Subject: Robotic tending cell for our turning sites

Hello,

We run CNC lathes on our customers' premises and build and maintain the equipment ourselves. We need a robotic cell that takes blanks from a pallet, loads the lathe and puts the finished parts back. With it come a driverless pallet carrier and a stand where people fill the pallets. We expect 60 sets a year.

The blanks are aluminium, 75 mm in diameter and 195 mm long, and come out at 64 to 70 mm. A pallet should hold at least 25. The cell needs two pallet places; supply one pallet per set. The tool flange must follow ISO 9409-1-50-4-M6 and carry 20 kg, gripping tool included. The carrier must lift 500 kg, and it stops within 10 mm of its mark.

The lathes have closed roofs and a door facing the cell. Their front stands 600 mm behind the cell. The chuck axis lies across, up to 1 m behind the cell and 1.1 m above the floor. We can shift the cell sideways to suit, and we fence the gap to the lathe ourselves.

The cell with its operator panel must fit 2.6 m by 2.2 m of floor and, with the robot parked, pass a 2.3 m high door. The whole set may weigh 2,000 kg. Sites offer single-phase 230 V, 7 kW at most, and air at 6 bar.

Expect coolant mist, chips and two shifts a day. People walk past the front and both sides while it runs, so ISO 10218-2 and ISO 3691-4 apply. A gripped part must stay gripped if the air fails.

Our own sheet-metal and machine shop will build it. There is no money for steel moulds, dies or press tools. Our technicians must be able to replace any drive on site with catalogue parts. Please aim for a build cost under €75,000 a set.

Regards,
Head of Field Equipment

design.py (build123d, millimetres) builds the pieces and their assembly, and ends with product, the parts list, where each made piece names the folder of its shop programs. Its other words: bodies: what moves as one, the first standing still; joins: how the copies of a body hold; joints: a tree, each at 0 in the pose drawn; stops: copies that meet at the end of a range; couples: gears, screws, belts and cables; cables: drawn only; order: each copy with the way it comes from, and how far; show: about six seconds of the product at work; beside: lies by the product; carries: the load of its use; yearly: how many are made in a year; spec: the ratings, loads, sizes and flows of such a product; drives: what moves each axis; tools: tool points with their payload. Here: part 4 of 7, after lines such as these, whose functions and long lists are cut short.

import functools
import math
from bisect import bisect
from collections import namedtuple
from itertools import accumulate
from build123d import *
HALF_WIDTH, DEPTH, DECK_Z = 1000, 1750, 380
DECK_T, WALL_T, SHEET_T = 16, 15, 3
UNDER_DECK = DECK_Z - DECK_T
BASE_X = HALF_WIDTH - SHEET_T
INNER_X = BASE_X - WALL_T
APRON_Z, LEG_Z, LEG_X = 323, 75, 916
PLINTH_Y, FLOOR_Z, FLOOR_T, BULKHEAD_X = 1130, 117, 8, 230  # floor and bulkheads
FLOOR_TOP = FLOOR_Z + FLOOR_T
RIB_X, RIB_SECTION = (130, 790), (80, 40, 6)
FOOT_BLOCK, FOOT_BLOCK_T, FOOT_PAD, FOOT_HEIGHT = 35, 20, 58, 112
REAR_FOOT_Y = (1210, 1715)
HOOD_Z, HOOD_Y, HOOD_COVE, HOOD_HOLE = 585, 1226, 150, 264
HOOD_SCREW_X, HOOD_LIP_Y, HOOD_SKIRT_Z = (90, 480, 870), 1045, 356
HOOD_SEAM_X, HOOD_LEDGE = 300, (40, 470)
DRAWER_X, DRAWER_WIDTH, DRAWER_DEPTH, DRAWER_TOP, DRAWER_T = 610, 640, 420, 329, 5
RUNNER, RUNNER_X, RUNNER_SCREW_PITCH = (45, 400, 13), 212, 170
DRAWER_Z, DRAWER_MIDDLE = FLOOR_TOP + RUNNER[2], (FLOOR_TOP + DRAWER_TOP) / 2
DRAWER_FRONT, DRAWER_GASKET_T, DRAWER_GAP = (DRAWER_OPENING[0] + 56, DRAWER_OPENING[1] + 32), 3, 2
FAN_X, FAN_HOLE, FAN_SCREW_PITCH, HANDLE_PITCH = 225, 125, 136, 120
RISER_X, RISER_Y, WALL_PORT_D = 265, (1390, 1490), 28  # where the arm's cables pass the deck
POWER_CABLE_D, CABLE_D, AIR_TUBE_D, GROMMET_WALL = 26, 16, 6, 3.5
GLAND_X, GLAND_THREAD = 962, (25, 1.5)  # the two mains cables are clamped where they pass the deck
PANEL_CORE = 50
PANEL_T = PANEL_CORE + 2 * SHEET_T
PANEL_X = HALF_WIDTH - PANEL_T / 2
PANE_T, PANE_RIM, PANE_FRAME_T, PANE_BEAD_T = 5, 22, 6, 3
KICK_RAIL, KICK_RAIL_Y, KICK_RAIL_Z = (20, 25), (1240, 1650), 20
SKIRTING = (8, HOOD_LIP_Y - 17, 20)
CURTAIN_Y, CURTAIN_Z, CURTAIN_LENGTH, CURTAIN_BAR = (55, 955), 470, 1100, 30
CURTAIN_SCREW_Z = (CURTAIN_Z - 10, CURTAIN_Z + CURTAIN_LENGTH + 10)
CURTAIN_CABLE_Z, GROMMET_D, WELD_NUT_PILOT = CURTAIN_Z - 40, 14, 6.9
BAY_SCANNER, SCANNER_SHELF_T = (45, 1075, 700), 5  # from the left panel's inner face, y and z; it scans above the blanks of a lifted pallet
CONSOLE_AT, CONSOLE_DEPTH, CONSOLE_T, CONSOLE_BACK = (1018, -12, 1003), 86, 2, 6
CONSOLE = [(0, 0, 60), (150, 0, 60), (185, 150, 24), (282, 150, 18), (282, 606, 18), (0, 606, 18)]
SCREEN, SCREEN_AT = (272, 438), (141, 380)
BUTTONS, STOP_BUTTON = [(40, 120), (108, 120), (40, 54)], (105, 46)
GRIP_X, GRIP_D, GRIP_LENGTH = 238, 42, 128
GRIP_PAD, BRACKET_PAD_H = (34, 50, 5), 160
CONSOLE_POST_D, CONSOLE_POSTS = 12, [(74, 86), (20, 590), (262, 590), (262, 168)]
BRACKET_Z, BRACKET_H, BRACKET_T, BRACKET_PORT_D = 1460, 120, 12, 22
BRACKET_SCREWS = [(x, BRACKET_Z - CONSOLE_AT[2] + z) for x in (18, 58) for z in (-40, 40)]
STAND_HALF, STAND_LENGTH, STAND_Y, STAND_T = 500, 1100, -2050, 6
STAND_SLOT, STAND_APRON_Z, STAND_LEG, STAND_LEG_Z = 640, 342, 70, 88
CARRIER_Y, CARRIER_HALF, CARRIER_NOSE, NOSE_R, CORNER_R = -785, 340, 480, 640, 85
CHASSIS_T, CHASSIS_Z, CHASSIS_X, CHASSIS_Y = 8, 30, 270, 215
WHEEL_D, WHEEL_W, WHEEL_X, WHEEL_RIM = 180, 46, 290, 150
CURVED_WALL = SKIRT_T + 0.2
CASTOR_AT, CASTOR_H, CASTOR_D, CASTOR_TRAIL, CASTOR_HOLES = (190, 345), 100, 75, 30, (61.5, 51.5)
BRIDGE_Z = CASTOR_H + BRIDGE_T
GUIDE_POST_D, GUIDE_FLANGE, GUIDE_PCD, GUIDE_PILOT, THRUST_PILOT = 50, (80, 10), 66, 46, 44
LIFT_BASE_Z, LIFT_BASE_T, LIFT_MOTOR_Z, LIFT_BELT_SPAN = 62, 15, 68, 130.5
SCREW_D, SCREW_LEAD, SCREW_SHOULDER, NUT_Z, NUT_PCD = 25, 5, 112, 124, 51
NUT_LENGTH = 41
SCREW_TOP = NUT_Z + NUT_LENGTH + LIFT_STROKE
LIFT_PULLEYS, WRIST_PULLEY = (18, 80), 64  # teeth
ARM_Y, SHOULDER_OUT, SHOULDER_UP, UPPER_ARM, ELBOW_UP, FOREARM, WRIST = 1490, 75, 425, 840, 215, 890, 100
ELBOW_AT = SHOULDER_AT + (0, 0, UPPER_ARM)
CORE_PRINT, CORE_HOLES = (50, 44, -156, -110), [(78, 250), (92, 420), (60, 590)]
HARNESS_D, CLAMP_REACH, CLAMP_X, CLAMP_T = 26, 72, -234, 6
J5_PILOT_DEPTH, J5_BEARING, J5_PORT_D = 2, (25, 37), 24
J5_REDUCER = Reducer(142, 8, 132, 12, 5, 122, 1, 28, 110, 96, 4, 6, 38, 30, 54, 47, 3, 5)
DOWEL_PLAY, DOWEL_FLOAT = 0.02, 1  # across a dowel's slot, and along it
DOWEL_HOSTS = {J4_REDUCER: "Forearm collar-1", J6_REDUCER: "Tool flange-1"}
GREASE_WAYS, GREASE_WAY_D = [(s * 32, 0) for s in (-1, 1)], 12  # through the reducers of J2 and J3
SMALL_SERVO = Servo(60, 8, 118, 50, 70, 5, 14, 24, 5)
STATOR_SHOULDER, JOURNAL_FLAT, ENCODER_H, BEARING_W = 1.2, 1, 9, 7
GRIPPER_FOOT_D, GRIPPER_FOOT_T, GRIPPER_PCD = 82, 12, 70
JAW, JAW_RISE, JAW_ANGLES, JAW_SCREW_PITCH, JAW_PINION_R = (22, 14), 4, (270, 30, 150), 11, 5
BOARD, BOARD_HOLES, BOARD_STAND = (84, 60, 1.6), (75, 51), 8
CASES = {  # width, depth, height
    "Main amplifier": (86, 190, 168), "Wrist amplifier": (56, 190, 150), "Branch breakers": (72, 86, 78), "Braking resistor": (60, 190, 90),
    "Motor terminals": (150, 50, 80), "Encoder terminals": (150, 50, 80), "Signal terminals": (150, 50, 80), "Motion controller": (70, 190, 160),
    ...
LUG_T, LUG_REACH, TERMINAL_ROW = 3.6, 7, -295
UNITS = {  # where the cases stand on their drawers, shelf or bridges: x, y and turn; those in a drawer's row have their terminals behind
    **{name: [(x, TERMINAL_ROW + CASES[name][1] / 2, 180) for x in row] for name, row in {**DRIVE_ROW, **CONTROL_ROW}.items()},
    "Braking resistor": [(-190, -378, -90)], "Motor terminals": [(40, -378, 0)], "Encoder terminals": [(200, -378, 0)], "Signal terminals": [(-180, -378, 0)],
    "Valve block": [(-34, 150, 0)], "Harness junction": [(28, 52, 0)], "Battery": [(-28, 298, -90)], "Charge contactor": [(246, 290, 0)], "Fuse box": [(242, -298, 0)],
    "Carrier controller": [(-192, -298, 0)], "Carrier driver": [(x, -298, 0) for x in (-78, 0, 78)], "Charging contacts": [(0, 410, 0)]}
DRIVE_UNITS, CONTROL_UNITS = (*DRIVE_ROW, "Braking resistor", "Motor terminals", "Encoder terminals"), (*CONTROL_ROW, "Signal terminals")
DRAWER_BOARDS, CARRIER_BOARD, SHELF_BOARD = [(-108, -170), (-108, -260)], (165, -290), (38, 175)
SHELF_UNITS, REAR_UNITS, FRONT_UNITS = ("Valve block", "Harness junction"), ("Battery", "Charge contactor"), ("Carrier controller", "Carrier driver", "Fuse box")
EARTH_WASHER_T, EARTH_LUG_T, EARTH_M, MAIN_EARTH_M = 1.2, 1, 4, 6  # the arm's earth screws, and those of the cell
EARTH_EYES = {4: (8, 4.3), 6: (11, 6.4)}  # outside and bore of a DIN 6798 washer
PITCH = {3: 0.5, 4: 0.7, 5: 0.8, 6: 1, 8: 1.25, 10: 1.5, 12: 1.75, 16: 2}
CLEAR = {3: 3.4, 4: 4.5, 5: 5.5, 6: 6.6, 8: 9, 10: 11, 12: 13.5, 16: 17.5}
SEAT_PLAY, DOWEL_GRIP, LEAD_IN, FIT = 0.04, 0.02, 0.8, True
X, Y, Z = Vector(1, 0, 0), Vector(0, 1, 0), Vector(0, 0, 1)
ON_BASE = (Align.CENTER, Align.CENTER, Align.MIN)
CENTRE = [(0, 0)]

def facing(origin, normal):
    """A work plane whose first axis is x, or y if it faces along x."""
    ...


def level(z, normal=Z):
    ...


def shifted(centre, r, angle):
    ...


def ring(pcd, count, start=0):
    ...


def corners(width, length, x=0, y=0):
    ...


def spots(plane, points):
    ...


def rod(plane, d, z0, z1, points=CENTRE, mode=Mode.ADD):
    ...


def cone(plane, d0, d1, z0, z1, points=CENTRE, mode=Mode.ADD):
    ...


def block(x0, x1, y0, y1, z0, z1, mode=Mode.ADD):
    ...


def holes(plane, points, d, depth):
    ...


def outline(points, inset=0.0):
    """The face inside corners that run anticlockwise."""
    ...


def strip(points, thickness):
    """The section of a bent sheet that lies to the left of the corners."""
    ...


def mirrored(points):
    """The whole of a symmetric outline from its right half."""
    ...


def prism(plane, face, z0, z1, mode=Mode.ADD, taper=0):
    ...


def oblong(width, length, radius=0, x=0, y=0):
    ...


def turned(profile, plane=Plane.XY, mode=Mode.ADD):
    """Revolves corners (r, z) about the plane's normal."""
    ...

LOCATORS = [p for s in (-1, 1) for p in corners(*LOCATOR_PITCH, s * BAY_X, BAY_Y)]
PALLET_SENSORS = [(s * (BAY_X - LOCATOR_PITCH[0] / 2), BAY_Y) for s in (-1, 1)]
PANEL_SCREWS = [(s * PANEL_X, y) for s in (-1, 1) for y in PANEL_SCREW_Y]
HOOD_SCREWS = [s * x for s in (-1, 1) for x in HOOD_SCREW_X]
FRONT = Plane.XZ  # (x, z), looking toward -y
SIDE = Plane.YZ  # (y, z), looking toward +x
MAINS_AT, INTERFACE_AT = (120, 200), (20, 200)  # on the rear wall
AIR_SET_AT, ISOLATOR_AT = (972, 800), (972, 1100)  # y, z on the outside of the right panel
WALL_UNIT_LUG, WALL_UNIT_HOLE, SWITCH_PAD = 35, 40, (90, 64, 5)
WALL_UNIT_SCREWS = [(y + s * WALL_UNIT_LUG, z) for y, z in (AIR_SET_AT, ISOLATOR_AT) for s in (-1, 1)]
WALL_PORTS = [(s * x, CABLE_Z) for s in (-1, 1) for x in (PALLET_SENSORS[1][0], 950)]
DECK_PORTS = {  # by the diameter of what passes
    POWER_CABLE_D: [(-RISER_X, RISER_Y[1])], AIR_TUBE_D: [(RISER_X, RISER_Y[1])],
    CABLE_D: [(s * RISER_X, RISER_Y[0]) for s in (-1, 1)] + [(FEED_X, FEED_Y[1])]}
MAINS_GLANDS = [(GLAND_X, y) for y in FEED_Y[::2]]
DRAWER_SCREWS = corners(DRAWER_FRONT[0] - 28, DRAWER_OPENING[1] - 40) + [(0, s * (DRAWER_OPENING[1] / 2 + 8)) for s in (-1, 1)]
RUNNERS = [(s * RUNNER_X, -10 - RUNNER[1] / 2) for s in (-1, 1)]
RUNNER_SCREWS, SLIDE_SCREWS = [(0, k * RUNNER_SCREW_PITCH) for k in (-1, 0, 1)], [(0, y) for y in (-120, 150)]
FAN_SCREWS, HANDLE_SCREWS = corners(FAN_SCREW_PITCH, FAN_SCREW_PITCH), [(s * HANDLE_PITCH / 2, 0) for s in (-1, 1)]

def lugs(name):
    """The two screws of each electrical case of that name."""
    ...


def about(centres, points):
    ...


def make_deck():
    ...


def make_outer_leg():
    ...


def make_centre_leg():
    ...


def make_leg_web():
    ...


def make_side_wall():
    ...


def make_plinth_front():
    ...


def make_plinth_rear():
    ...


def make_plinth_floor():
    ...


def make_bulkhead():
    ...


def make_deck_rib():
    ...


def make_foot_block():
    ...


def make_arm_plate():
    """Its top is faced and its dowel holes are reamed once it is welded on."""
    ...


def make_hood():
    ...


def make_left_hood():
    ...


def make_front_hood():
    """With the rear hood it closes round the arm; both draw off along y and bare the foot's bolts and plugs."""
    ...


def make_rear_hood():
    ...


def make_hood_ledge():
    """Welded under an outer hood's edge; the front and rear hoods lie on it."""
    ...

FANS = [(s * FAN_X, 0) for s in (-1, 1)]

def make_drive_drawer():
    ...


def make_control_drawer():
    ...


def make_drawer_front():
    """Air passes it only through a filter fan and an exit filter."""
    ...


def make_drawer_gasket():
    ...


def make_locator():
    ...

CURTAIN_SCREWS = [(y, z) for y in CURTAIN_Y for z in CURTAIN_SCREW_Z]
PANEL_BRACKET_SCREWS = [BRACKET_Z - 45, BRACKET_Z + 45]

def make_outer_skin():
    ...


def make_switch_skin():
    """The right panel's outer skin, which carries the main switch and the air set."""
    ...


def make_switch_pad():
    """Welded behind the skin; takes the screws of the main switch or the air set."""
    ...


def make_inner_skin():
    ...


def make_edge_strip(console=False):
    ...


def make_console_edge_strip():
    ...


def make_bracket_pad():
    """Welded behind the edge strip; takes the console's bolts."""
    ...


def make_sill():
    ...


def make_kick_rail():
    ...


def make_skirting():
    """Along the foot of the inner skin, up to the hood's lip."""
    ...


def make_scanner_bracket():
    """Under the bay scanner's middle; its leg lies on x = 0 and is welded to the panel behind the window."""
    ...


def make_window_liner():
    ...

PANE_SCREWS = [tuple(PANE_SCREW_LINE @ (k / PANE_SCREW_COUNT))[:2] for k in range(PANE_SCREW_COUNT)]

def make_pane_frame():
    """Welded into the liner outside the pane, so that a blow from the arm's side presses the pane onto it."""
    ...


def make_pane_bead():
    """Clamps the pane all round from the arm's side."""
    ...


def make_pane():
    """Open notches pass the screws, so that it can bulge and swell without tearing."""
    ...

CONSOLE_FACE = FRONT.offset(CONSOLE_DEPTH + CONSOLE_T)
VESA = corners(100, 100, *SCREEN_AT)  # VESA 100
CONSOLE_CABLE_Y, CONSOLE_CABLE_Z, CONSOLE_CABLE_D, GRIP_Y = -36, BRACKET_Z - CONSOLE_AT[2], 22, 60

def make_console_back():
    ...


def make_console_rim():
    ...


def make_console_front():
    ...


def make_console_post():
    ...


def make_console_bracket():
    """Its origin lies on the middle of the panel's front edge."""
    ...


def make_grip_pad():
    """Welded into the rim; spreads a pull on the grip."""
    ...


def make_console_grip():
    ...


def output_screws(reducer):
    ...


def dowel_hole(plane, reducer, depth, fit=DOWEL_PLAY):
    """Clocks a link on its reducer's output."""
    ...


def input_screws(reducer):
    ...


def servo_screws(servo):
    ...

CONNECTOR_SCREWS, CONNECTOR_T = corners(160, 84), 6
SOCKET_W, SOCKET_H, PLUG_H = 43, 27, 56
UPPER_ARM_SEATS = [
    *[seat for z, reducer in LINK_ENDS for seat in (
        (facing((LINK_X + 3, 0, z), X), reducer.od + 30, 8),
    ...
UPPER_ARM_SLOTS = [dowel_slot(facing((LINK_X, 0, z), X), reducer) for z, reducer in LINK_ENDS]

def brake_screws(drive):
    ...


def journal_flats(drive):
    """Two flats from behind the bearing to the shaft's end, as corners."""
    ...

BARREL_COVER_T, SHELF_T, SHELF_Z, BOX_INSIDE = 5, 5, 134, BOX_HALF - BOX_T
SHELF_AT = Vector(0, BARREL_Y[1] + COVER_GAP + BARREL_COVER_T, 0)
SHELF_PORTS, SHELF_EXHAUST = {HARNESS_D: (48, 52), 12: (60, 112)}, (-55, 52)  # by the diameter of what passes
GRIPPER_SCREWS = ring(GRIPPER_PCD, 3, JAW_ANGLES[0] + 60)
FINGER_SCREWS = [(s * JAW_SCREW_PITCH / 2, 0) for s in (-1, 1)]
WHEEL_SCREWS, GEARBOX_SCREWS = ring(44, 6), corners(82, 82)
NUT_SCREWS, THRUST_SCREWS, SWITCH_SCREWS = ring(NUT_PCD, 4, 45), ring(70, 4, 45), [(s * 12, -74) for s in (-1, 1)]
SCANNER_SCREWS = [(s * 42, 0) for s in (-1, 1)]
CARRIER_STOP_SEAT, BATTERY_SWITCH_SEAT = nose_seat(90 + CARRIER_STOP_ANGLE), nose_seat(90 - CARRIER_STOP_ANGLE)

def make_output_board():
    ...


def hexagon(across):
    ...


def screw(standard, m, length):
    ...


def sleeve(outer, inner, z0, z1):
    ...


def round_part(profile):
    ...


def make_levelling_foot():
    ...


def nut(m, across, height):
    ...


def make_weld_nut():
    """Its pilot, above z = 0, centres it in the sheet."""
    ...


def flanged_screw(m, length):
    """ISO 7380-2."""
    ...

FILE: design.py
def reducer_output(r):
    with BuildPart() as output:
        turned([(r.shaft / 2 + 0.05, 2.1), (r.out_d / 2, 2.1), (r.out_d / 2, r.face - 0.5), (r.out_d / 2 - 0.5, r.face), (r.shaft / 2 + 0.05, r.face)])
        holes(level(r.face), output_screws(r), r.out_m, 2 * r.out_m)
        dowel_hole(level(r.face), r, *((1.5 * r.out_m + 0.5, DOWEL_PLAY) if r in DOWEL_HOSTS else (1.5 * r.out_m, -DOWEL_GRIP)))
        if not r.bore:
            holes(level(r.face), GREASE_WAYS, GREASE_WAY_D, r.face)
    return output.part


def shaft_end(r, servo):
    """Where the servo's shaft ends in a solid reducer's input gear."""
    return servo.reach - 8 - r.depth - r.tail


def reducer_input(r, servo=None):
    low = -r.depth - r.tail
    with BuildPart() as shaft:
        if servo:
            end = shaft_end(r, servo)
            turned([(servo.shaft / 2, low), (r.shaft / 2, low), (r.shaft / 2, end + 20), (CLEAR[6] / 2, end + 20), (CLEAR[6] / 2, end), (servo.shaft / 2, end)])
            block(0, servo.shaft / 2 + 2.8, -servo.key / 2, servo.key / 2, low, end, Mode.SUBTRACT)
        else:
            turned([(r.bore / 2, low), (r.in_d / 2, low), (r.in_d / 2, -r.depth - 0.1), (r.shaft / 2, -r.depth - 0.1), (r.shaft / 2, r.face - 2), (r.bore / 2, r.face - 2)])
            holes(level(low, -Z), input_screws(r), r.in_m, r.tail - 0.6)
    return shaft.part


def servo_case(s):
    """Its flange lies on z = 0 with the shaft up; brake and encoder sit at the far end."""
    cap = 0.2 * s.length
    with BuildPart() as case:
        prism(Plane.XY, outline(oblong(s.frame, s.frame, 0.08 * s.frame)), -s.flange, 0)
        prism(Plane.XY, outline(ring(0.96 * s.frame / math.cos(math.pi / 8), 8, 22.5)), cap - s.length, -s.flange)
        rod(Plane.XY, 0.7 * s.frame, -s.length, cap - s.length)
        rod(Plane.XY, s.pilot, 0, 3 if s is SMALL_SERVO else 5)
        block(0.3 * s.frame, 0.5 * s.frame, -0.12 * s.frame, 0.12 * s.frame, 0.3 * cap - s.length, cap - s.length)  # keyed plug
        holes(Plane.XY, servo_screws(s), s.m if s is SMALL_SERVO else CLEAR[s.m], s.flange)
        holes(level(5), CENTRE, s.shaft + 6.1, 30)
    return case.part


def servo_shaft(s):
    with BuildPart() as shaft:
        turned([(0, -24.9), (s.shaft / 2 + 3, -24.9), (s.shaft / 2 + 3, 7), (s.shaft / 2, 7), (s.shaft / 2, s.reach), (0, s.reach)])
        block(0, s.shaft / 2 + 2.2, -s.key / 2, s.key / 2, 10, s.reach - 2)  # DIN 6885 key
        holes(level(s.reach), CENTRE, s.key, 3 * s.key)
    return shaft.part


def stator(d):
    middle, half = -d.drum / 2, d.stack / 2
    with BuildPart() as iron:
        rod(Plane.XY, d.stator - SEAT_PLAY, middle - half, middle + half)
        rod(Plane.XY, (d.stator - d.gap) / 2 - 5, middle - half - 5, middle + half + 5, ring((d.stator + d.gap) / 2, 18))  # coils
        holes(Plane.XY, CENTRE, d.gap, d.drum)
    return iron.part


def rotor(d):
    return sleeve(d.gap - 1.2, d.rotor, -(d.drum + d.stack) / 2 - 1, -(d.drum - d.stack) / 2 + 1)


def bearing_ring(bore, outside, outer):
    middle = (bore + outside) / 2 - 2
    return sleeve(outside, middle + 0.1, 0, BEARING_W) if outer else sleeve(middle, bore, 0, BEARING_W)


def brake_body(d):
    with BuildPart() as coil:
        turned([(d.brake_pcd / 2 - 4, 0), (d.brake / 2, 0), (d.brake / 2, d.brake_h), (d.journal / 2 + 2.1, d.brake_h), (d.journal / 2 + 2.1, 5), (d.brake_pcd / 2 - 4, 5)])
        holes(level(d.brake_h), brake_screws(d), CLEAR[3], d.brake_h)
    return coil.part


def on_flats(d, hub, z0, z1):
    """A bored hub with the two flats of its shaft between z0 and z1."""
    with BuildPart() as keys:
        for flat in journal_flats(d):
            prism(Plane.XY, outline(flat, 0.02), z0, z1)
        rod(Plane.XY, d.journal + 1, z0, z1, mode=Mode.INTERSECT)
    with BuildPart() as part:
        add([hub, keys.part])
    return part.part


def brake_disc(d):
    """Its hub reaches from the bearing to the encoder's ring."""
    bore, disc, start, end = d.journal / 2, d.brake_pcd / 2 - 4.5, d.wall[0] + BEARING_W - d.wall[1], d.brake_h + 1
    hub = round_part([(bore, start), (bore + 1.5, start), (bore + 1.5, 0.5), (disc, 0.5), (disc, 4.9), (bore + 2, 4.9), (bore + 2, end), (bore, end)])
    return on_flats(d, hub, 1, end)


def encoder_ring(d):
    return on_flats(d, sleeve(d.journal + 16, d.journal, 1, ENCODER_H), 1, ENCODER_H)


def encoder_reader(d):
    with BuildPart() as reader:
        rod(Plane.XY, d.brake, 0, ENCODER_H)
        holes(level(ENCODER_H), CENTRE, d.journal + 16.6, ENCODER_H)
        holes(level(ENCODER_H), brake_screws(d), CLEAR[3], ENCODER_H)
    return reader.part


def circlip(d):
    groove, t = d.circlip
    with BuildPart() as clip:
        rod(Plane.XY, groove + 4.4, 0, t, [(0, 0.5)])
        prism(Plane.XY, outline(oblong(12, 7, 1, 0, -groove / 2 - 0.5)), 0, t)
        holes(level(t), CENTRE, groove, t)
        block(-1.8, 1.8, -groove, 0, 0, t, Mode.SUBTRACT)
        holes(level(t), [(s * 3.9, -groove / 2 - 1.6) for s in (-1, 1)], 2, t)
    return clip.part


def pitch_radius(teeth, pitch):
    return teeth * pitch / (2 * math.pi)


def pulley(teeth, pitch, width, bore, key, hub, hub_d):
    """Drawn to its tooth tips, between two flanges, with the belt's middle on z = 0. It is keyed on a shaft that ends at its web, and its hub reaches up to z = hub."""
    r, low = pitch_radius(teeth, pitch) - 0.5, -width / 2 - 1
    with BuildPart() as wheel:
        turned([(2.75, low), (r + 2.5, low), (r + 2.5, low + 0.8), (r, low + 0.8), (r, -low), (r + 2.5, -low), (r + 2.5, 0.8 - low), (hub_d / 2, 0.8 - low),
                (hub_d / 2, hub), (bore / 2, hub), (bore / 2, low + 2), (2.75, low + 2)])
        block(0, bore / 2 + 2.4, -key / 2, key / 2, low + 2, hub, Mode.SUBTRACT)
    return wheel.part


def make_wrist_pulley():
    """Bored for its bearing, with a rim that centres J5's input on it."""
    r, seat, pilot = pitch_radius(WRIST_PULLEY, 3) - 0.5, J5_BEARING[1] / 2 - 0.01, J5_REDUCER.in_d / 2 + 0.02
    with BuildPart() as wheel:
        turned([(seat + 0.5, -6), (r + 2.5, -6), (r + 2.5, -5), (r, -5), (r, 5), (r + 2.5, 5), (r + 2.5, 6), (pilot + 3, 6), (pilot + 3, 9), (pilot + 0.5, 9), (pilot, 8.5), (pilot, 6),
                (seat - 1.5, 6), (seat - 1.5, BEARING_W / 2), (seat, BEARING_W / 2), (seat, -5.5)])
        holes(level(6), input_screws(J5_REDUCER), CLEAR[3], 12)
        holes(level(-6, -Z), input_screws(J5_REDUCER), 6.2, 4)
    return wheel.part


def belt(teeth, pitch, span, width):
    """Round a pulley at the origin and one at x = span."""
    r0, r1 = (pitch_radius(n, pitch) - 0.5 for n in teeth)
    lean = math.degrees(math.acos((r0 - r1) / span))

    def loop(back):
        a, b = [[shifted(c, r + back, s * lean) for s in (1, -1)] for c, r in (((0, 0), r0), ((span, 0), r1))]
        return Face(Wire([Edge.make_three_point_arc(a[0], (-r0 - back, 0), a[1]), Edge.make_line(a[1], b[1]),
                          Edge.make_three_point_arc(b[1], (span + r1 + back, 0), b[0]), Edge.make_line(b[0], a[0])]))
    with BuildPart() as band:
        prism(Plane.XY, loop(0.45 * pitch), -width / 2, width / 2)
        prism(Plane.XY, loop(0), -width, width, Mode.SUBTRACT)
    return band.part


JAW_SOLE, RACK_T = 18, 5


def gripper_body(g):
    sole, half = g.height + JAW_RISE - JAW_SOLE, JAW[1] / 2 + 0.05
    with BuildPart() as case:
        turned([(0, 0), (g.d / 2, 0), (g.d / 2, g.height - 2), (g.d / 2 - 2, g.height), (0, g.height)])
        rod(Plane.XY, GRIPPER_FOOT_D, 0, GRIPPER_FOOT_T)
        for angle in JAW_ANGLES:
            way = Plane.XY.rotated((0, 0, angle))
            inner = g.jaw_at - g.stroke - JAW[0] / 2 - 0.5
            prism(way, outline([(inner, -half), (g.d, -half), (g.d, half), (inner, half)]), sole, g.height, Mode.SUBTRACT)
            prism(way, outline([(0, -half - 2), (g.d, -half - 2), (g.d, half + 2), (0, half + 2)]), sole, sole + 7, Mode.SUBTRACT)
            prism(way, outline([(-g.stroke - 0.5, JAW_PINION_R - 0.5), (g.d, JAW_PINION_R - 0.5), (g.d, half + 2), (-g.stroke - 0.5, half + 2)]), sole - RACK_T, sole, Mode.SUBTRACT)
        holes(level(sole), CENTRE, 2 * JAW_PINION_R, 2 * RACK_T)
        holes(level(g.height), GRIPPER_SCREWS, CLEAR[5], g.height)
        holes(level(g.height), GRIPPER_SCREWS, 9, g.height - GRIPPER_FOOT_T)
    return case.part


def gripper_jaw(g):
    """Its top lies on z = 0."""
    with BuildPart() as jaw:
        block(-JAW[0] / 2, JAW[0] / 2, -JAW[1] / 2, JAW[1] / 2, 0.05 - JAW_SOLE, 0)
        block(-JAW[0] / 2, JAW[0] / 2, -JAW[1] / 2 - 2, JAW[1] / 2 + 2, 0.05 - JAW_SOLE, 6.95 - JAW_SOLE)
        block(-g.jaw_at, JAW[0] / 2, JAW_PINION_R, JAW[1] / 2 + 2, 0.5 - JAW_SOLE - RACK_T, 0.05 - JAW_SOLE)  # its rack
        holes(Plane.XY, FINGER_SCREWS, 4, 8)
    return jaw.part


def make_jaw_pinion():
    """Its top lies on z = 0, under the jaws."""
    return round_part([(0, 0.05 - 2 * RACK_T), (JAW_PINION_R - 0.04, 0.05 - 2 * RACK_T), (JAW_PINION_R - 0.04, 0), (0, 0)])


def case(name):
    """An electrical unit with a fixing lug at each end, cooling ribs and a terminal strip."""
    width, depth, height = CASES[name]
    with BuildPart() as unit:
        Box(width, depth, height, align=ON_BASE)
        block(-9, 9, -depth / 2 - 2 * LUG_REACH, depth / 2 + 2 * LUG_REACH, 0, LUG_T)
        holes(level(LUG_T), [(0, s * (depth / 2 + LUG_REACH)) for s in (-1, 1)], CLEAR[4], LUG_T)
        if height > 40:
            block(-width / 2 + 6, width / 2, depth / 2 - 16, depth / 2, height - 14, height, Mode.SUBTRACT)
            for y in range(12 - depth // 2, depth // 2 - 24, 16):
                block(6 - width / 2, width / 2 - 6, y - 2.5, y + 2.5, height - 3, height, Mode.SUBTRACT)
        if name == "Harness junction":  # it stands over the harness's grommet
            holes(level(0, -Z), [(SHELF_PORTS[HARNESS_D][0] - UNITS[name][0][0], 0)], HARNESS_D + 13, 14)
    return unit.part


def make_light_curtain():
    """Its back lies on z = 0, and it runs along y."""
    half = CURTAIN_BAR / 2
    with BuildPart() as bar:
        prism(FRONT, outline(oblong(CURTAIN_BAR, CURTAIN_BAR, 5, 0, half)), 0, -CURTAIN_LENGTH)
        block(-10, 10, -19, CURTAIN_LENGTH + 19, 0, 4)
        holes(level(4), [(0, z - CURTAIN_Z) for z in CURTAIN_SCREW_Z], CLEAR[5], 4)
        block(-9, 9, 8, CURTAIN_LENGTH - 8, CURTAIN_BAR - 3, CURTAIN_BAR, Mode.SUBTRACT)
    return bar.part


def make_curtain_lens():
    with BuildPart() as lens:
        block(-9, 9, 8, CURTAIN_LENGTH - 8, CURTAIN_BAR - 3, CURTAIN_BAR)
    return lens.part


def make_panel_pc():
    deep = CONSOLE_DEPTH + CONSOLE_T - CONSOLE_BACK
    with BuildPart() as pc:
        prism(Plane.XY, outline(oblong(*SCREEN, 6)), 0, 3)
        prism(Plane.XY, outline(oblong(SCREEN[0] - 52, SCREEN[1] - 52, 6)), -45, 0)
        prism(Plane.XY, outline(oblong(130, 130, 6)), -deep, -45)
        holes(level(-deep, -Z), corners(100, 100), 4, 10)
    return pc.part


def make_push_button():
    return round_part([(0, -16), (11, -16), (11, 0), (14.5, 0), (14.5, 7), (12, 7), (12, 11, 2), (0, 11)])


def make_stop_button():
    return round_part([(0, -18), (11, -18), (11, 2), (14, 2), (14, 18), (20, 18), (20, 32, 8), (0, 32)])


def contact_block(panel):
    return round_part([(0, -44), (16, -44), (16, -panel), (11, -panel), (11, -20), (0, -20)])


def make_sensor():
    """M12 x 1, looking up from z = 0."""
    return round_part([(0, -46), (4.5, -46), (4.5, -38), (6, -38), (6, 0), (0, 0)])


def socket(m, length):
    """Screws into a plate at z = 0."""
    return round_part([(m * 0.3, -CONNECTOR_T), (m / 2, -CONNECTOR_T), (m / 2, 0), (m * 0.65, 0), (m * 0.65, 6), (m * 0.55, 6), (m * 0.55, length), (m * 0.3, length)])


def arm_socket(connector):
    """About its middle on the connector plate."""
    with BuildPart() as housing:
        prism(Plane.XY, outline(oblong(connector.length + 20, SOCKET_W + 2, 4)), 0, 5)
        prism(Plane.XY, outline(oblong(connector.length, SOCKET_W, 6)), 5, SOCKET_H)
        prism(Plane.XY, outline(oblong(connector.length - 9, 34, 3)), -CONNECTOR_T, SOCKET_H + 12)
        holes(level(5), corners(connector.length + 10, 32), CLEAR[4], 5)
    return housing.part


def arm_plug(connector, cable_d, ends):
    """A hood with a cable gland at each of the ends named."""
    with BuildPart() as hood_:
        prism(Plane.XY, outline(oblong(connector.length, SOCKET_W, 6)), SOCKET_H, SOCKET_H + PLUG_H)
        for s in ends:
            rod(facing((s * connector.length / 2, 0, SOCKET_H + PLUG_H / 2), X * s), cable_d + 10, -6, 20)
        prism(Plane.XY, outline(oblong(connector.length - 9, 34, 3)), SOCKET_H, SOCKET_H + 12, Mode.SUBTRACT)
    return hood_.part


def wall_unit_foot():
    """Two lugs, and a collar that leads its cables through the skin."""
    block(-WALL_UNIT_LUG - 8, WALL_UNIT_LUG + 8, -10, 10, 0, 3)
    rod(Plane.XY, WALL_UNIT_HOLE, -SHEET_T - 1, 3)
    holes(level(3), [(s * WALL_UNIT_LUG, 0) for s in (-1, 1)], CLEAR[5], 3)


def make_air_set():
    with BuildPart() as unit:
        wall_unit_foot()
        block(-22, 22, -22, 22, 0, 48)
        rod(facing((0, 0, 26), -Y), 38, -55, 100)
    return unit.part


def make_isolator():
    with BuildPart() as unit:
        wall_unit_foot()
        prism(Plane.XY, outline(oblong(60, 60, 6)), 0, 36)
        prism(Plane.XY, outline(oblong(10, 48, 4)), 36, 48)
    return unit.part


def air_filter(depth):
    """On z = 0, with its louvres outside."""
    with BuildPart() as unit:
        prism(Plane.XY, outline(oblong(FAN_SCREW_PITCH + 14, FAN_SCREW_PITCH + 14, 6)), 0, 4)
        prism(Plane.XY, outline(oblong(FAN_HOLE - 1, FAN_HOLE - 1, 6)), -depth, 18)
        for k in range(-4, 5):
            block(-52, 52, 12 * k - 3, 12 * k + 3, -depth, 18, Mode.SUBTRACT)
        holes(level(4), FAN_SCREWS, CLEAR[4], 4)
    return unit.part


def make_drawer_handle():
    half = HANDLE_PITCH / 2
    with BuildPart() as handle:
        prism(FRONT, strip([(half + 6, 0), (half + 6, 40, 18), (-half - 6, 40, 18), (-half - 6, 0)], 12), -9, 9)
        holes(level(0, -Z), HANDLE_SCREWS, 5, 10)
    return handle.part


def runner_slide(play=0.0):
    width, length, height = RUNNER
    with BuildPart() as slide:
        prism(FRONT, outline(mirrored([(16, 5), (16, 9), (12, 9), (12, height)]), -play), -length / 2, length / 2)
    return slide.part


def make_runner():
    with BuildPart() as rail_:
        Box(RUNNER[0], RUNNER[1], RUNNER[2] - 1, align=ON_BASE)
        add(runner_slide(0.05), mode=Mode.SUBTRACT)
        holes(level(0, -Z), RUNNER_SCREWS, 4, 5)
    return rail_.part


def make_runner_slide():
    with BuildPart() as slide:
        add(runner_slide())
        holes(level(RUNNER[2]), SLIDE_SCREWS, 4, 8)
    return slide.part


def make_battery_switch():
    """Behind the skirt, on the barrel of its knob."""
    with BuildPart() as switch:
        add(contact_block(CURVED_WALL))
        rod(Plane.XY, 44, -50, -22)
    return switch.part


def make_switch_knob():
    with BuildPart() as knob:
        turned([(0, -18), (11, -18), (11, 0), (20, 0), (20, 5), (0, 5)])
        prism(Plane.XY, outline(oblong(38, 9, 4)), 5, 16)
    return knob.part


def make_scanner():
    with BuildPart() as scanner:
        Box(64, 64, 52, align=ON_BASE)
        block(-50, 50, -9, 9, 0, LUG_T)
        cone(Plane.XY, 52, 62, 52, 100)
        rod(Plane.XY, 62, 100, 116)
        holes(level(LUG_T), SCANNER_SCREWS, CLEAR[4], LUG_T)
    return scanner.part


def make_wheel_drive():
    with BuildPart() as drive:
        prism(Plane.XY, outline(oblong(100, 100, 8)), -14, 0)
        rod(Plane.XY, 96, -66, -14)
        prism(Plane.XY, outline(oblong(80, 80, 10)), -186, -66)
        rod(Plane.XY, 76, 0, 22)
        holes(level(22), CENTRE, 60.1, 22)
        holes(Plane.XY, GEARBOX_SCREWS, 8, 14)
    return drive.part


WHEEL_SEAT = WHEEL_X - CHASSIS_X + CHASSIS_T


def make_wheel_drive_output():
    with BuildPart() as output:
        rod(Plane.XY, 60, 0.1, WHEEL_SEAT)
        holes(level(WHEEL_SEAT), WHEEL_SCREWS, 6, 11)
    return output.part


def lug_barrel(m):
    """The top of the crimp barrel of a ring lug for that screw."""
    return 0, -2 * m, 3 * m


def earth_lug(m):
    """The eye lies on z = 0 and the crimp barrel stands upright beside it."""
    x, y, height = lug_barrel(m)
    with BuildPart() as lug:
        rod(Plane.XY, 2 * m, 0, EARTH_LUG_T)
        block(-m / 2, m / 2, y, 0, 0, EARTH_LUG_T)
        rod(Plane.XY, 1.25 * m, 0, height, [(x, y)])
        holes(level(EARTH_LUG_T), CENTRE, EARTH_EYES[m][1], EARTH_LUG_T)
    return lug.part


def make_mains_gland():
    """Screws into a plate at z = 0."""
    with BuildPart() as gland:
        prism(Plane.XY, hexagon(29), 0, 22)
        turned([(0, -8), (GLAND_THREAD[0] / 2, -8), (GLAND_THREAD[0] / 2, 22), (14, 22), (11, 27), (0, 27)])
        holes(level(27), CENTRE, CABLE_D, 35)
    return gland.part


def grommet(d, t, bore):
    """In a hole through a wall that lies under z = 0."""
    r = d / 2
    return round_part([(bore / 2, -t - 1.5), (r + 1, -t - 1.5), (r + 1, -t), (r, -t), (r, 0), (r + 2, 0), (r + 2, 1.5), (bore / 2, 1.5)])


def make_core_plug():
    """Lies as its hole does, along z, and is drawn 0.2 into it all round."""
    wide, narrow, start, end = CORE_PRINT
    r = lambda z: (wide + (narrow - wide) * (z - start) / (end - start)) / 2 + 0.2
    return round_part([(0, -147), (r(-147), -147), (r(-140), -140), (0, -140)])


def make_tyre():
    bore = WHEEL_RIM / 2 + 0.05
    return round_part([(bore, 0), (WHEEL_D / 2, 0, 4), (WHEEL_D / 2, WHEEL_W, 4), (bore, WHEEL_W)])

def make_castor_plate():
    with BuildPart() as plate:
        block(-38.5, 38.5, -33.5, 33.5, CASTOR_H - 2.5, CASTOR_H)
        turned([(0, CASTOR_H - 19), (10, CASTOR_H - 19), (10, CASTOR_H - 16.1), (6, CASTOR_H - 16.1), (6, CASTOR_H - 11.9), (25, CASTOR_H - 11.9), (25, CASTOR_H - 2.5), (0, CASTOR_H - 2.5)])
        holes(level(CASTOR_H), corners(*CASTOR_HOLES), CLEAR[8], 2.5)
    return plate.part


def make_castor_fork():
    axle, top = CASTOR_D / 2, CASTOR_H - 12
    with BuildPart() as fork:
        prism(SIDE, outline([(-22, top), (-22, top - 14), (CASTOR_TRAIL, axle - 22, 10), (CASTOR_TRAIL + 15, axle, 10), (22, top)]), -17, 17)
        block(-14, 14, -40, 70, 0, top - 4, Mode.SUBTRACT)
        rod(SIDE, 12, -14, 14, [(CASTOR_TRAIL, axle)])
        holes(level(top), CENTRE, 12.1, 4)
    return fork.part


def make_castor_wheel():
    r = CASTOR_D / 2
    return round_part([(6.05, -13.9), (12, -13.9), (12, -12.5), (r, -12.5, 5), (r, 12.5, 5), (12, 12.5), (12, 13.9), (6.05, 13.9)])


LIFT_BELT_Z = LIFT_MOTOR_Z - SMALL_SERVO.reach + 6.5


def make_ball_screw():
    end = LIFT_BELT_Z - 6.5
    with BuildPart() as spindle:
        turned([(0, end), (10, end), (10, SCREW_SHOULDER), (SCREW_D / 2, SCREW_SHOULDER), (SCREW_D / 2, SCREW_TOP), (0, SCREW_TOP)])
        holes(level(SCREW_TOP), CENTRE, 6, 15)
        block(0, 12.2, -3, 3, end + 2, end + 24)
        holes(level(end, -Z), CENTRE, 5, 15)
    return spindle.part


def make_ball_nut():
    with BuildPart() as nut:
        turned([(SCREW_D / 2 + 0.05, -10), (31, -10), (31, 0), (20, 0), (20, NUT_LENGTH), (SCREW_D / 2 + 0.05, NUT_LENGTH)])
        holes(Plane.XY, NUT_SCREWS, CLEAR[6], 10)
    return nut.part


def make_thrust_housing():
    with BuildPart() as housing:
        prism(Plane.XY, outline(oblong(68, 68, 6)), 0, 12)
        rod(Plane.XY, 56, 12, 29)
        holes(level(29), CENTRE, 30.1, 29)
        add(sleeve(THRUST_PILOT, 34, -4, 0))
        rod(Plane.XY, 44.1, 4.9, 24.1, mode=Mode.SUBTRACT)
        holes(level(12), THRUST_SCREWS, CLEAR[6], 12)
    return housing.part


def make_thrust_ring():
    top = SCREW_SHOULDER - LIFT_BASE_Z - LIFT_BASE_T
    with BuildPart() as inner:
        turned([(10, 0), (15, 0), (15, 5), (22, 5), (22, 24), (15, 24), (15, top), (10, top)])
        block(0, 12.4, -3.1, 3.1, 0, top, Mode.SUBTRACT)
    return inner.part


# ================================================================ where each piece stands
Piece = namedtuple("Piece", "make entry bodies places")
PIECES = {}
STEEL, IRON, TURNING_STEEL = "mild steel S235", "ductile iron", "steel C45"
ALLOY, SHEET_ALLOY, CAST_ALLOY = "aluminium 6061-T6", "aluminium 5052-H32", "aluminium A356"
BLACK, GREY, ARM_GREY, ORANGE, CARRIER_GREY = "#1d1e1f paint", "#c9c9c9 paint", "#c2c2c2 paint", "#c63a12 paint", "#b4b4b4 paint"
ANODISED = "#1a1a1a anodised"
SIDES, HERE = (-1, 1), [Location()]
TURN_OVER, HALF_TURN = Rot(180, 0, 0), Rot(0, 0, 180)


def enter(name, make, entry, on, places):
    PIECES[name] = Piece(make, entry, [on] * len(places) if isinstance(on, str) else on, places)


def made(name, make, material, finish, on, places, **more):
    enter(name, make, {"folder": make.__name__.removeprefix("make_"), "material": material, "finish": finish, **more}, on, places)


def bought(name, make, sold_as, finish, grams, on, places, material="steel", **more):
    enter(name, make, {"bought": sold_as, "material": material, "finish": finish, "grams": grams, **more}, on, places)


def screws(name, size, on, places, finish="blackened steel"):
    standard, thread = size.split()
    m, length = (int(v) for v in thread.lstrip("M").split("x"))
    enter(name, lambda: screw(standard, m, length), {"bought": size, "finish": finish}, on, places)


def flanged_screws(name, m, length, on, places, finish="blackened steel"):
    bought(name, lambda: flanged_screw(m, length), f"flanged button head screw M{m}x{length}", finish, round(0.0062 * m * m * (length + 1.5 * m), 1), on, places,
           threads=threads(Plane.XY, CENTRE, m, length, male=True))


def nuts(name, size, m, across, height, on, places):
    enter(name, lambda: nut(m, across, height), {"bought": size}, on, places)


def grommets(name, d, t, bore, on, places):
    bought(name, lambda: grommet(d, t, bore), f"cable grommet {d:g} x {bore} for a wall of {t}", "black rubber", round(0.001 * (d * d - bore * bore) * (t + 4), 1), on, places, "rubber")


def dowels(name, d, length, on, places):
    enter(name, lambda: round_part([(0, 0), (d / 2, 0), (d / 2, length), (0, length)]), {"bought": f"ISO2338 {d}x{length}"}, on, places)


def threads(plane, points, m, depth, pitch=None, male=False):
    return [{"male": male, "d": m, "pitch": pitch or PITCH[m], "from": tuple(plane.from_local_coords((*p, 0))), "to": tuple(plane.from_local_coords((*p, -depth)))} for p in points]


def within(frames, places):
    return [frame * place for frame in frames for place in places]


def on(origin, plane, points=CENTRE):
    return within([Pos(origin)], spots(plane, points))


def each(bodies, count):
    return [name for name in bodies for _ in range(count)]


# ---------------------------------------------------------------- base
REAR = facing((0, DEPTH, 0), Y)  # (x, -z)
rear = lambda points: [(x, -z) for x, z in points]
CELL_FEET = [(x, DECK_T + FOOT_BLOCK / 2) for x in (-LEG_X, 0, LEG_X)] + [(s * (INNER_X - FOOT_BLOCK / 2), y) for s in SIDES for y in REAR_FOOT_Y]
STAND_FEET = corners(2 * (STAND_HALF - STAND_T) - FOOT_BLOCK, STAND_LENGTH - 2 * STAND_T - FOOT_BLOCK, 0, STAND_Y)
FOOT_BLOCKS = spots(level(LEG_Z), CELL_FEET) + spots(level(STAND_LEG_Z), STAND_FEET)
PLINTH_MIDDLE = (PLINTH_Y + DEPTH) / 2
made("Deck", make_deck, STEEL, BLACK, "cell", [Pos(0, 0, UNDER_DECK)])
made("Outer leg", make_outer_leg, STEEL, BLACK, "cell", [Pos(0, DECK_T / 2, 0) * turn for turn in (HALF_TURN, Location())])
made("Centre leg", make_centre_leg, STEEL, BLACK, "cell", [Pos(0, DECK_T / 2, 0)])
made("Leg web", make_leg_web, STEEL, BLACK, "cell", [Pos(x, DECK_T, 0) for x in (-LEG_X, 0, LEG_X)])
made("Side wall", make_side_wall, STEEL, BLACK, "cell", [Pos(s * (BASE_X - WALL_T / 2), 0, 0) for s in SIDES])
made("Plinth front", make_plinth_front, STEEL, BLACK, "cell", [Pos(0, PLINTH_Y, 0)])
made("Plinth rear", make_plinth_rear, STEEL, BLACK, "cell", [Pos(0, DEPTH - WALL_T, 0)])
made("Plinth floor", make_plinth_floor, STEEL, BLACK, "cell", [Pos(0, PLINTH_MIDDLE, FLOOR_Z)])
made("Bulkhead", make_bulkhead, STEEL, BLACK, "cell", [Pos(s * BULKHEAD_X, PLINTH_MIDDLE, FLOOR_TOP) for s in SIDES])
made("Deck rib", make_deck_rib, STEEL, BLACK, "cell", spots(facing((0, DECK_T, UNDER_DECK - RIB_SECTION[1] / 2), Y), [(s * x, 0) for s in SIDES for x in RIB_X]))
made("Arm plate", make_arm_plate, STEEL, BLACK, "cell", [Pos(0, ARM_Y, DECK_Z)])
made("Foot block", make_foot_block, STEEL, BLACK, "cell", FOOT_BLOCKS)
bought("Levelling foot", make_levelling_foot, "levelling foot M16, base 58, 800 kg", "blackened steel", 330, "cell", spots(Plane.XY, CELL_FEET + STAND_FEET),
       threads=threads(level(FOOT_HEIGHT), CENTRE, 16, FOOT_HEIGHT - 30, male=True))
nuts("Lock nut", "ISO4035 M16", 16, 24, 8, "cell", within(FOOT_BLOCKS, [Pos(0, 0, -8)]))
made("Left hood", make_left_hood, STEEL, BLACK, "cell", HERE)
made("Right hood", make_hood, STEEL, BLACK, "cell", HERE)
made("Hood ledge", make_hood_ledge, STEEL, BLACK, "cell", spots(level(HOOD_Z - 2 * SHEET_T), [(s * HOOD_SEAM_X, ARM_Y + 10) for s in SIDES]))
made("Front hood", make_front_hood, STEEL, BLACK, "cell", HERE)
made("Rear hood", make_rear_hood, STEEL, BLACK, "cell", HERE)
screws("Hood screw", "ISO7380 M6x12", "cell", spots(level(DECK_Z + SHEET_T), [(x, HOOD_LIP_Y) for x in HOOD_SCREWS]) + spots(REAR.offset(SHEET_T), [(x, -HOOD_SKIRT_Z) for x in HOOD_SCREWS]))
made("Locator", make_locator, TURNING_STEEL, "zinc steel", "cell", spots(level(DECK_Z), LOCATORS))
screws("Locator screw", "ISO4762 M10x30", "cell", spots(level(UNDER_DECK, -Z), [(x, -y) for x, y in LOCATORS]))
SENSOR = dict(material="stainless steel", threads=threads(Plane.XY, CENTRE, 12, 38, 1, True))
bought("Pallet sensor", make_sensor, "photoelectric sensor M12 x 1, 24 V, background suppression, range 100", "blackened steel", 30, "cell", spots(level(DECK_Z + 1), PALLET_SENSORS), **SENSOR)
DECK_GROMMETS = {"Deck grommet": POWER_CABLE_D, "Cable grommet": CABLE_D, "Tube grommet": AIR_TUBE_D}
for kind, bore in DECK_GROMMETS.items():
    grommets(kind, bore + 2 * GROMMET_WALL, DECK_T, bore, "cell", spots(level(DECK_Z), DECK_PORTS[bore]))
grommets("Wall grommet", WALL_PORT_D, WALL_T, WALL_PORT_D - 4, "cell", spots(FRONT.offset(-PLINTH_Y), WALL_PORTS))
bought("Mains gland", make_mains_gland, "brass cable gland M25 x 1.5, cable 10 to 17 mm, IP68", "chrome", 73, "cell", spots(level(UNDER_DECK, -Z), [(x, -y) for x, y in MAINS_GLANDS]), "brass",
       threads=threads(Plane.XY, CENTRE, GLAND_THREAD[0], 8, GLAND_THREAD[1], True))

# ---------------------------------------------------------------- electrical drawers
DRAWERS = [Pos(s * DRAWER_X, DEPTH, DRAWER_Z) for s in SIDES]
CARRIER = Pos(0, CARRIER_Y, 0)
SHELF = Pos(ELBOW_AT + SHELF_AT)
made("Drive drawer", make_drive_drawer, STEEL, BLACK, "cell", DRAWERS[:1])
made("Control drawer", make_control_drawer, STEEL, BLACK, "cell", DRAWERS[1:])
DRAWER_SEATS, RUNNERS_AT = spots(REAR, rear([(s * DRAWER_X, DRAWER_MIDDLE) for s in SIDES])), within(DRAWERS, spots(level(-RUNNER[2]), RUNNERS))
DRAWER_FACES = within(DRAWER_SEATS, [Pos(0, 0, DRAWER_GAP + DRAWER_T)])
FANS_AT, EXIT_FILTERS_AT = (within(DRAWER_FACES, [Pos(*at)]) for at in FANS)
TELESCOPIC = "telescopic runner 45 x 13 x 400, full extension with end stop, 25 kg laid flat"
made("Drawer front", make_drawer_front, STEEL, BLACK, "cell", within(DRAWER_SEATS, [Pos(0, 0, DRAWER_GAP)]))
made("Drawer gasket", make_drawer_gasket, "foam", "black rubber", "cell", DRAWER_SEATS)
screws("Drawer screw", "ISO7380 M6x16", "cell", within(DRAWER_FACES, spots(Plane.XY, DRAWER_SCREWS)))
bought("Runner", make_runner, TELESCOPIC, "zinc steel", 380, "cell", RUNNERS_AT, threads=threads(level(0, -Z), RUNNER_SCREWS, 4, 5))
bought("Runner slide", make_runner_slide, TELESCOPIC, "zinc steel", 160, "cell", RUNNERS_AT, threads=threads(level(RUNNER[2]), SLIDE_SCREWS, 4, 8))
screws("Runner screw", "ISO4762 M4x12", "cell", within(RUNNERS_AT, spots(level(-FLOOR_T, -Z), RUNNER_SCREWS)) + within(RUNNERS_AT, spots(level(RUNNER[2] + DRAWER_T), SLIDE_SCREWS)))
bought("Filter fan", lambda: air_filter(58), "filter fan 150, IP54, 24 V 8 W, 60 m3/h", "dark grey plastic", 650, "cell", FANS_AT, "ABS")
bought("Exit filter", lambda: air_filter(20), "exit filter 150, IP54", "dark grey plastic", 180, "cell", EXIT_FILTERS_AT, "ABS")
screws("Filter screw", "ISO7380 M4x10", "cell", within(DRAWER_FACES, spots(level(4), about(FANS, FAN_SCREWS))))
bought("Drawer handle", make_drawer_handle, "bow handle 120, tapped M5", "black plastic", 70, "cell", DRAWER_FACES, "PA6", threads=threads(level(0, -Z), HANDLE_SCREWS, 5, 10))
screws("Handle screw", "ISO4762 M5x12", "cell", within(DRAWER_FACES, spots(level(-DRAWER_T, -Z), HANDLE_SCREWS)))
TRAYS = {**{name: DRAWERS[0] * Pos(0, 0, DRAWER_T) for name in DRIVE_UNITS}, **{name: DRAWERS[1] * Pos(0, 0, DRAWER_T) for name in CONTROL_UNITS},
         **{name: CARRIER * Pos(0, 0, BRIDGE_Z) for name in REAR_UNITS + FRONT_UNITS}, **{name: SHELF * Pos(0, 0, SHELF_Z + SHELF_T) for name in SHELF_UNITS},
         "Charging contacts": CARRIER * Pos(0, 0, CHASSIS_Z - CHASSIS_T) * Rot(0, 180, 0)}
for unit, sold_as, finish, grams, carried_by in (
        ("Main amplifier", "servo amplifier 230 V 3 kW, 18 A, 50 A peak, 24 V logic supply, brake chopper, safe torque off, safe position over FSoE", "dark grey plastic", 2800, "cell"),
        ("Wrist amplifier", "servo amplifier 230 V 750 W, 5 A, 15 A peak, 24 V logic supply, built-in braking resistor, safe torque off, safe position over FSoE", "dark grey plastic", 1400, "cell"),
        ("Branch breakers", "four circuit breakers on a rail, 1 pole and neutral, 230 V: three of 20 A, one of 10 A", "white plastic", 560, "cell"),
        ("Braking resistor", "three separate braking resistors of 20 ohm 200 W on one foot, with thermal switches", "aluminium", 1500, "cell"),
        ("Motor terminals", "terminal block 600 V with cable clamp: 9 poles of 57 A, 9 of 24 A and earth", "grey plastic", 520, "cell"),
        ("Encoder terminals", "shielded terminal block 24 V for six encoders, with cable clamp", "grey plastic", 300, "cell"),
        ("Signal terminals", "terminal block 24 V, 24 poles, with cable clamp", "grey plastic", 300, "cell"),
        ("Motion controller", "robot motion controller 24 V 40 W with EtherCAT and wireless link", "grey paint", 1800, "cell"),
        ("Safety controller", "safety controller 24 V, two channels, FSoE master with safe zones for six axes, light curtain changeover and restart interlock", "yellow plastic", 600, "cell"),
        ("Circuit protector", "electronic circuit protector 24 V, eight channels of 2 to 10 A", "grey plastic", 220, "cell"),
        ("Power supply", "power supply 230 V to 24 V 20 A", "aluminium", 1100, "cell"),
        ("Supply breaker", "circuit breaker, 1 pole and neutral, 230 V 6 A", "white plastic", 130, "cell"),
        ("Contactor", "safety contactor 32 A, coil 24 V", "grey plastic", 550, "cell"),
        ("Mains filter", "mains filter 230 V 36 A", "zinc steel", 900, "cell"),
        ("Breaker", "circuit breaker, 2 poles, 32 A, with residual current trip", "white plastic", 260, "cell"),
        ("Valve block", "valve block with three 3/2 solenoid valves 24 V 1 W", "aluminium", 420, "elbow"),
        ("Harness junction", "keyed modular connector for the whole harness, 400 V, 70 A for J3 and 16 A for each wrist motor", "grey plastic", 320, "elbow"),
        ("Battery", "lithium iron phosphate battery 48 V 24 Ah with protection and thermistor", "blue plastic", 11000, "carrier"),
        ("Charge contactor", "contactor 60 V 50 A, normally open, coil 24 V, with 50 A fuse", "black plastic", 260, "carrier"),
        ("Fuse box", "fuse box 58 V: three fuses of 30 A, one of 10 A", "black plastic", 210, "carrier"),
        ("Carrier controller", "vehicle controller 48 V with safety relay, 24 V 5 A outlet and wireless link", "aluminium", 1100, "carrier"),
        ("Carrier driver", "servo driver 48 V 25 A, 60 A peak, safe torque off", "dark grey plastic", 520, "carrier"),
        ("Charging contacts", "charging contact plate 60 V 40 A", "copper", 250, "carrier")):
    bought(unit, functools.partial(case, unit), sold_as, finish, grams, carried_by, [TRAYS[unit] * Pos(x, y) * Rot(0, 0, turn) for x, y, turn in UNITS[unit]], "plastic and aluminium")
lug_screws = lambda names: [at for name in names for at in within([TRAYS[name]], spots(level(LUG_T), lugs(name)))]
UNIT_FIXINGS = {"drives": ("cell", lug_screws(DRIVE_UNITS)), "controls": ("cell", lug_screws(CONTROL_UNITS)), "box": ("elbow", lug_screws(SHELF_UNITS))}
UNIT_GROUPS = [name for name, (_, places) in UNIT_FIXINGS.items() for _ in places]
screws("Control screw", "ISO4762 M4x8", [UNIT_FIXINGS[name][0] for name in UNIT_GROUPS], [at for _, places in UNIT_FIXINGS.values() for at in places])
BOARD_BODIES = ["cell", "cell", "elbow", "carrier"]
BOARDS = [*(TRAYS["Breaker"] * Pos(*at) for at in DRAWER_BOARDS), TRAYS["Valve block"] * Pos(*SHELF_BOARD) * Rot(0, 0, 90), TRAYS["Battery"] * Pos(*CARRIER_BOARD)]
made("Output board", make_output_board, "FR4", "green", BOARD_BODIES, within(BOARDS, [Pos(0, 0, BOARD_STAND)]))
bought("Board spacer", lambda: sleeve(6, 3.2, 0, BOARD_STAND), "spacer sleeve 3.2 x 6 x 8", "white plastic", 0.3, each(BOARD_BODIES, 4), within(BOARDS, spots(Plane.XY, corners(*BOARD_HOLES))), "PA6")
screws("Board screw", "ISO4762 M3x14", each(BOARD_BODIES, 4), within(BOARDS, spots(level(BOARD_STAND + BOARD[2]), corners(*BOARD_HOLES))))
fitting = lambda m, pitch: threads(Plane.XY, CENTRE, m, CONNECTOR_T, pitch, True)
bought("Mains inlet", lambda: socket(24, 26), "mains inlet plug, 3 poles, 230 V 32 A, M24 x 1.5", "black plastic", 60, "cell", spots(REAR, rear([MAINS_AT])), "PA6", threads=fitting(24, 1.5))
bought("Machine socket", lambda: socket(24, 26), "keyed signal socket M24 x 1.5, 19 poles, 24 V", "zinc steel", 70, "cell", spots(REAR, rear([INTERFACE_AT])), "zinc", threads=fitting(24, 1.5))

# ---------------------------------------------------------------- side panels
PANELS = [Pos(s * PANEL_X, 0, 0) for s in SIDES]
inward = lambda s, depth: facing((s * (PANEL_X - depth), 0, 0), X * -s)
across = lambda s, points: [(y, -s * z) for y, z in points]
SKIN_X, PANEL_INSIDE = (PANEL_T - SHEET_T) / 2, HALF_WIDTH - PANEL_T
PANE_SEAT = PANEL_INSIDE + PANE_BEAD_T + PANE_T
made("Outer skin", make_outer_skin, STEEL, GREY, "cell", [Pos(-PANEL_X - SKIN_X, 0, 0)])
made("Switch skin", make_switch_skin, STEEL, GREY, "cell", [Pos(PANEL_X + SKIN_X, 0, 0)])
made("Inner skin", make_inner_skin, STEEL, GREY, "cell", [Pos(s * (PANEL_X - SKIN_X), 0, 0) for s in SIDES])
made("Edge strip", make_edge_strip, STEEL, GREY, "cell", PANELS[:1])
made("Console edge strip", make_console_edge_strip, STEEL, GREY, "cell", PANELS[1:])
made("Sill", make_sill, STEEL, GREY, "cell", within(PANELS, [Pos(0, 0, DECK_Z)]))
made("Kick rail", make_kick_rail, STEEL, GREY, "cell", [Pos(s * (HALF_WIDTH + KICK_RAIL[0] / 2), 0, KICK_RAIL_Z) for s in SIDES])
made("Skirting", make_skirting, STEEL, GREY, "cell", [Pos(s * (PANEL_INSIDE - SKIRTING[0] / 2), 0, DECK_Z) for s in SIDES])
made("Window liner", make_window_liner, STEEL, ORANGE, "cell", PANELS)
made("Pane frame", make_pane_frame, STEEL, ORANGE, "cell", [Pos(s * (PANE_SEAT + PANE_FRAME_T / 2), 0, 0) for s in SIDES])
made("Pane", make_pane, "PC", "clear", "cell", [Pos(s * (PANE_SEAT - PANE_T / 2), 0, 0) for s in SIDES])
made("Pane bead", make_pane_bead, STEEL, ORANGE, "cell", [Pos(s * (PANEL_INSIDE + PANE_BEAD_T / 2), 0, 0) for s in SIDES])
screws("Pane screw", "ISO7380 M5x14", "cell", [at for s in SIDES for at in spots(inward(s, PANEL_T / 2), across(s, PANE_SCREWS))], "zinc steel")
screws("Panel screw", "ISO4762 M8x25", "cell", spots(level(UNDER_DECK, -Z), [(x, -y) for x, y in PANEL_SCREWS]))
CURTAINS = [Plane(origin=(s * (PANEL_X - PANEL_T / 2), y, CURTAIN_Z), x_dir=Y * -s, z_dir=X * -s).location for s in SIDES for y in CURTAIN_Y]
bought("Light curtain", make_light_curtain, "safety light curtain bar 1100, 24 V", "#c9a400 paint", 1500, "cell", CURTAINS, "aluminium")
grommets("Grommet", GROMMET_D, SHEET_T, 9, "cell", within(CURTAINS, [Pos(0, CURTAIN_CABLE_Z - CURTAIN_Z, 0)]))
bought("Curtain lens", make_curtain_lens, "safety light curtain bar 1100, 24 V", "#35322a plastic", 90, "cell", CURTAINS, "acrylic")
curtain_spots = lambda depth: [at for s in SIDES for at in spots(inward(s, depth), across(s, CURTAIN_SCREWS))]
screws("Curtain screw", "ISO4762 M5x12", "cell", curtain_spots(PANEL_T / 2 + 4))
bought("Weld nut", make_weld_nut, "hexagon weld nut M5", "bright steel", 2, "cell", curtain_spots(PANEL_CORE / 2), threads=threads(level(0.7), CENTRE, 5, 5.7))
SCANNER_SHELF = Pos(-PANEL_INSIDE, *BAY_SCANNER[1:])
BAY_SCANNER_AT = [SCANNER_SHELF * Pos(BAY_SCANNER[0], 0, 0) * Rot(0, 0, 90)]
made("Scanner bracket", make_scanner_bracket, STEEL, GREY, "cell", [SCANNER_SHELF])
made("Switch pad", make_switch_pad, STEEL, GREY, "cell", spots(SIDE.offset(HALF_WIDTH - SHEET_T), [AIR_SET_AT, ISOLATOR_AT]))
bought("Air set", make_air_set, "lockable shut-off valve and filter regulator 6 bar with pressure switch", "aluminium", 650, "cell", spots(SIDE.offset(HALF_WIDTH), [AIR_SET_AT]), "aluminium")
bought("Isolator", make_isolator, "enclosed lockable main switch, 2 poles, 230 V 32 A, with two cord grips", "#d8b400 plastic", 240, "cell", spots(SIDE.offset(HALF_WIDTH), [ISOLATOR_AT]), "PC")
screws("Wall unit screw", "ISO4762 M5x12", "cell", spots(SIDE.offset(HALF_WIDTH + 3), WALL_UNIT_SCREWS))
made("Bracket pad", make_bracket_pad, STEEL, GREY, "cell", [Pos(PANEL_X, SHEET_T, BRACKET_Z)])

# ---------------------------------------------------------------- console
CONSOLE_PLACE = [Pos(CONSOLE_AT)]
CONSOLE_REAR = facing((0, 0, 0), Y)
made("Console back", make_console_back, STEEL, GREY, "cell", CONSOLE_PLACE)
made("Console rim", make_console_rim, STEEL, GREY, "cell", CONSOLE_PLACE)
made("Console front", make_console_front, STEEL, GREY, "cell", CONSOLE_PLACE)
made("Console post", make_console_post, STEEL, GREY, "cell", on(CONSOLE_AT, facing((0, -CONSOLE_DEPTH, 0), Y), rear(CONSOLE_POSTS)))
made("Console bracket", make_console_bracket, STEEL, BLACK, "cell", [Pos(PANEL_X, 0, BRACKET_Z)])
made("Console grip", make_console_grip, "acetal (POM)", "black plastic", "cell", on(CONSOLE_AT, level(CONSOLE[2][1]), [(GRIP_X, -GRIP_Y)]))
made("Grip pad", make_grip_pad, STEEL, GREY, "cell", on(CONSOLE_AT, level(CONSOLE[2][1] + CONSOLE_T), [(GRIP_X, -GRIP_Y)]))
screws("Grip screw", "ISO4762 M8x25", "cell", on(CONSOLE_AT, level(CONSOLE[2][1] + CONSOLE_T + GRIP_PAD[2]), [(GRIP_X, -GRIP_Y)]))
grommets("Console grommet", CONSOLE_CABLE_D, CONSOLE_T, 18, "cell", on(CONSOLE_AT, facing((0, CONSOLE_CABLE_Y, CONSOLE_CABLE_Z), -X)))
grommets("Bracket grommet", BRACKET_PORT_D, 2 * BRACKET_T + SHEET_T, 18, "cell", spots(FRONT.offset(BRACKET_T), [(PANEL_X, BRACKET_Z)]))
screws("Console screw", "ISO7380 M5x12", "cell", on(CONSOLE_AT, CONSOLE_REAR, rear(CONSOLE_POSTS)))
screws("Screen screw", "ISO7380 M4x12", "cell", on(CONSOLE_AT, CONSOLE_REAR, rear(VESA)))
screws("Bracket screw", "ISO4762 M6x18", "cell", on(CONSOLE_AT, CONSOLE_REAR.offset(BRACKET_T), rear(BRACKET_SCREWS)))
screws("Bracket bolt", "ISO7380 M8x25", "cell", spots(FRONT.offset(BRACKET_T), [(PANEL_X, z) for z in PANEL_BRACKET_SCREWS]))
bought("Panel PC", make_panel_pc, "touch panel PC 19 inch, 24 V 45 W", "#2b2c2e plastic", 5200, "cell", on(CONSOLE_AT, CONSOLE_FACE, [SCREEN_AT]), "aluminium and glass",
       threads=threads(level(CONSOLE_BACK - CONSOLE_DEPTH - CONSOLE_T, -Z), corners(100, 100), 4, 10))
PUSH_BUTTON, STOP_SWITCH = "push button 22 mm, momentary, 1 NO, 24 V", "mushroom head for a 22 mm hole, emergency stop, latching, 2 NC"
barrel = lambda panel, male: threads(level(-panel), CENTRE, 22, (16 if male else 20) - panel, 1, male)
CONSOLE_STOP, CARRIER_STOPS = on(CONSOLE_AT, CONSOLE_FACE, [STOP_BUTTON]), [CARRIER * turn * CARRIER_STOP_SEAT.location for turn in (HALF_TURN, Location())]
bought("Push button", make_push_button, PUSH_BUTTON, "#c0281e plastic", 15, "cell", on(CONSOLE_AT, CONSOLE_FACE, BUTTONS), "PA6", threads=barrel(CONSOLE_T, True))
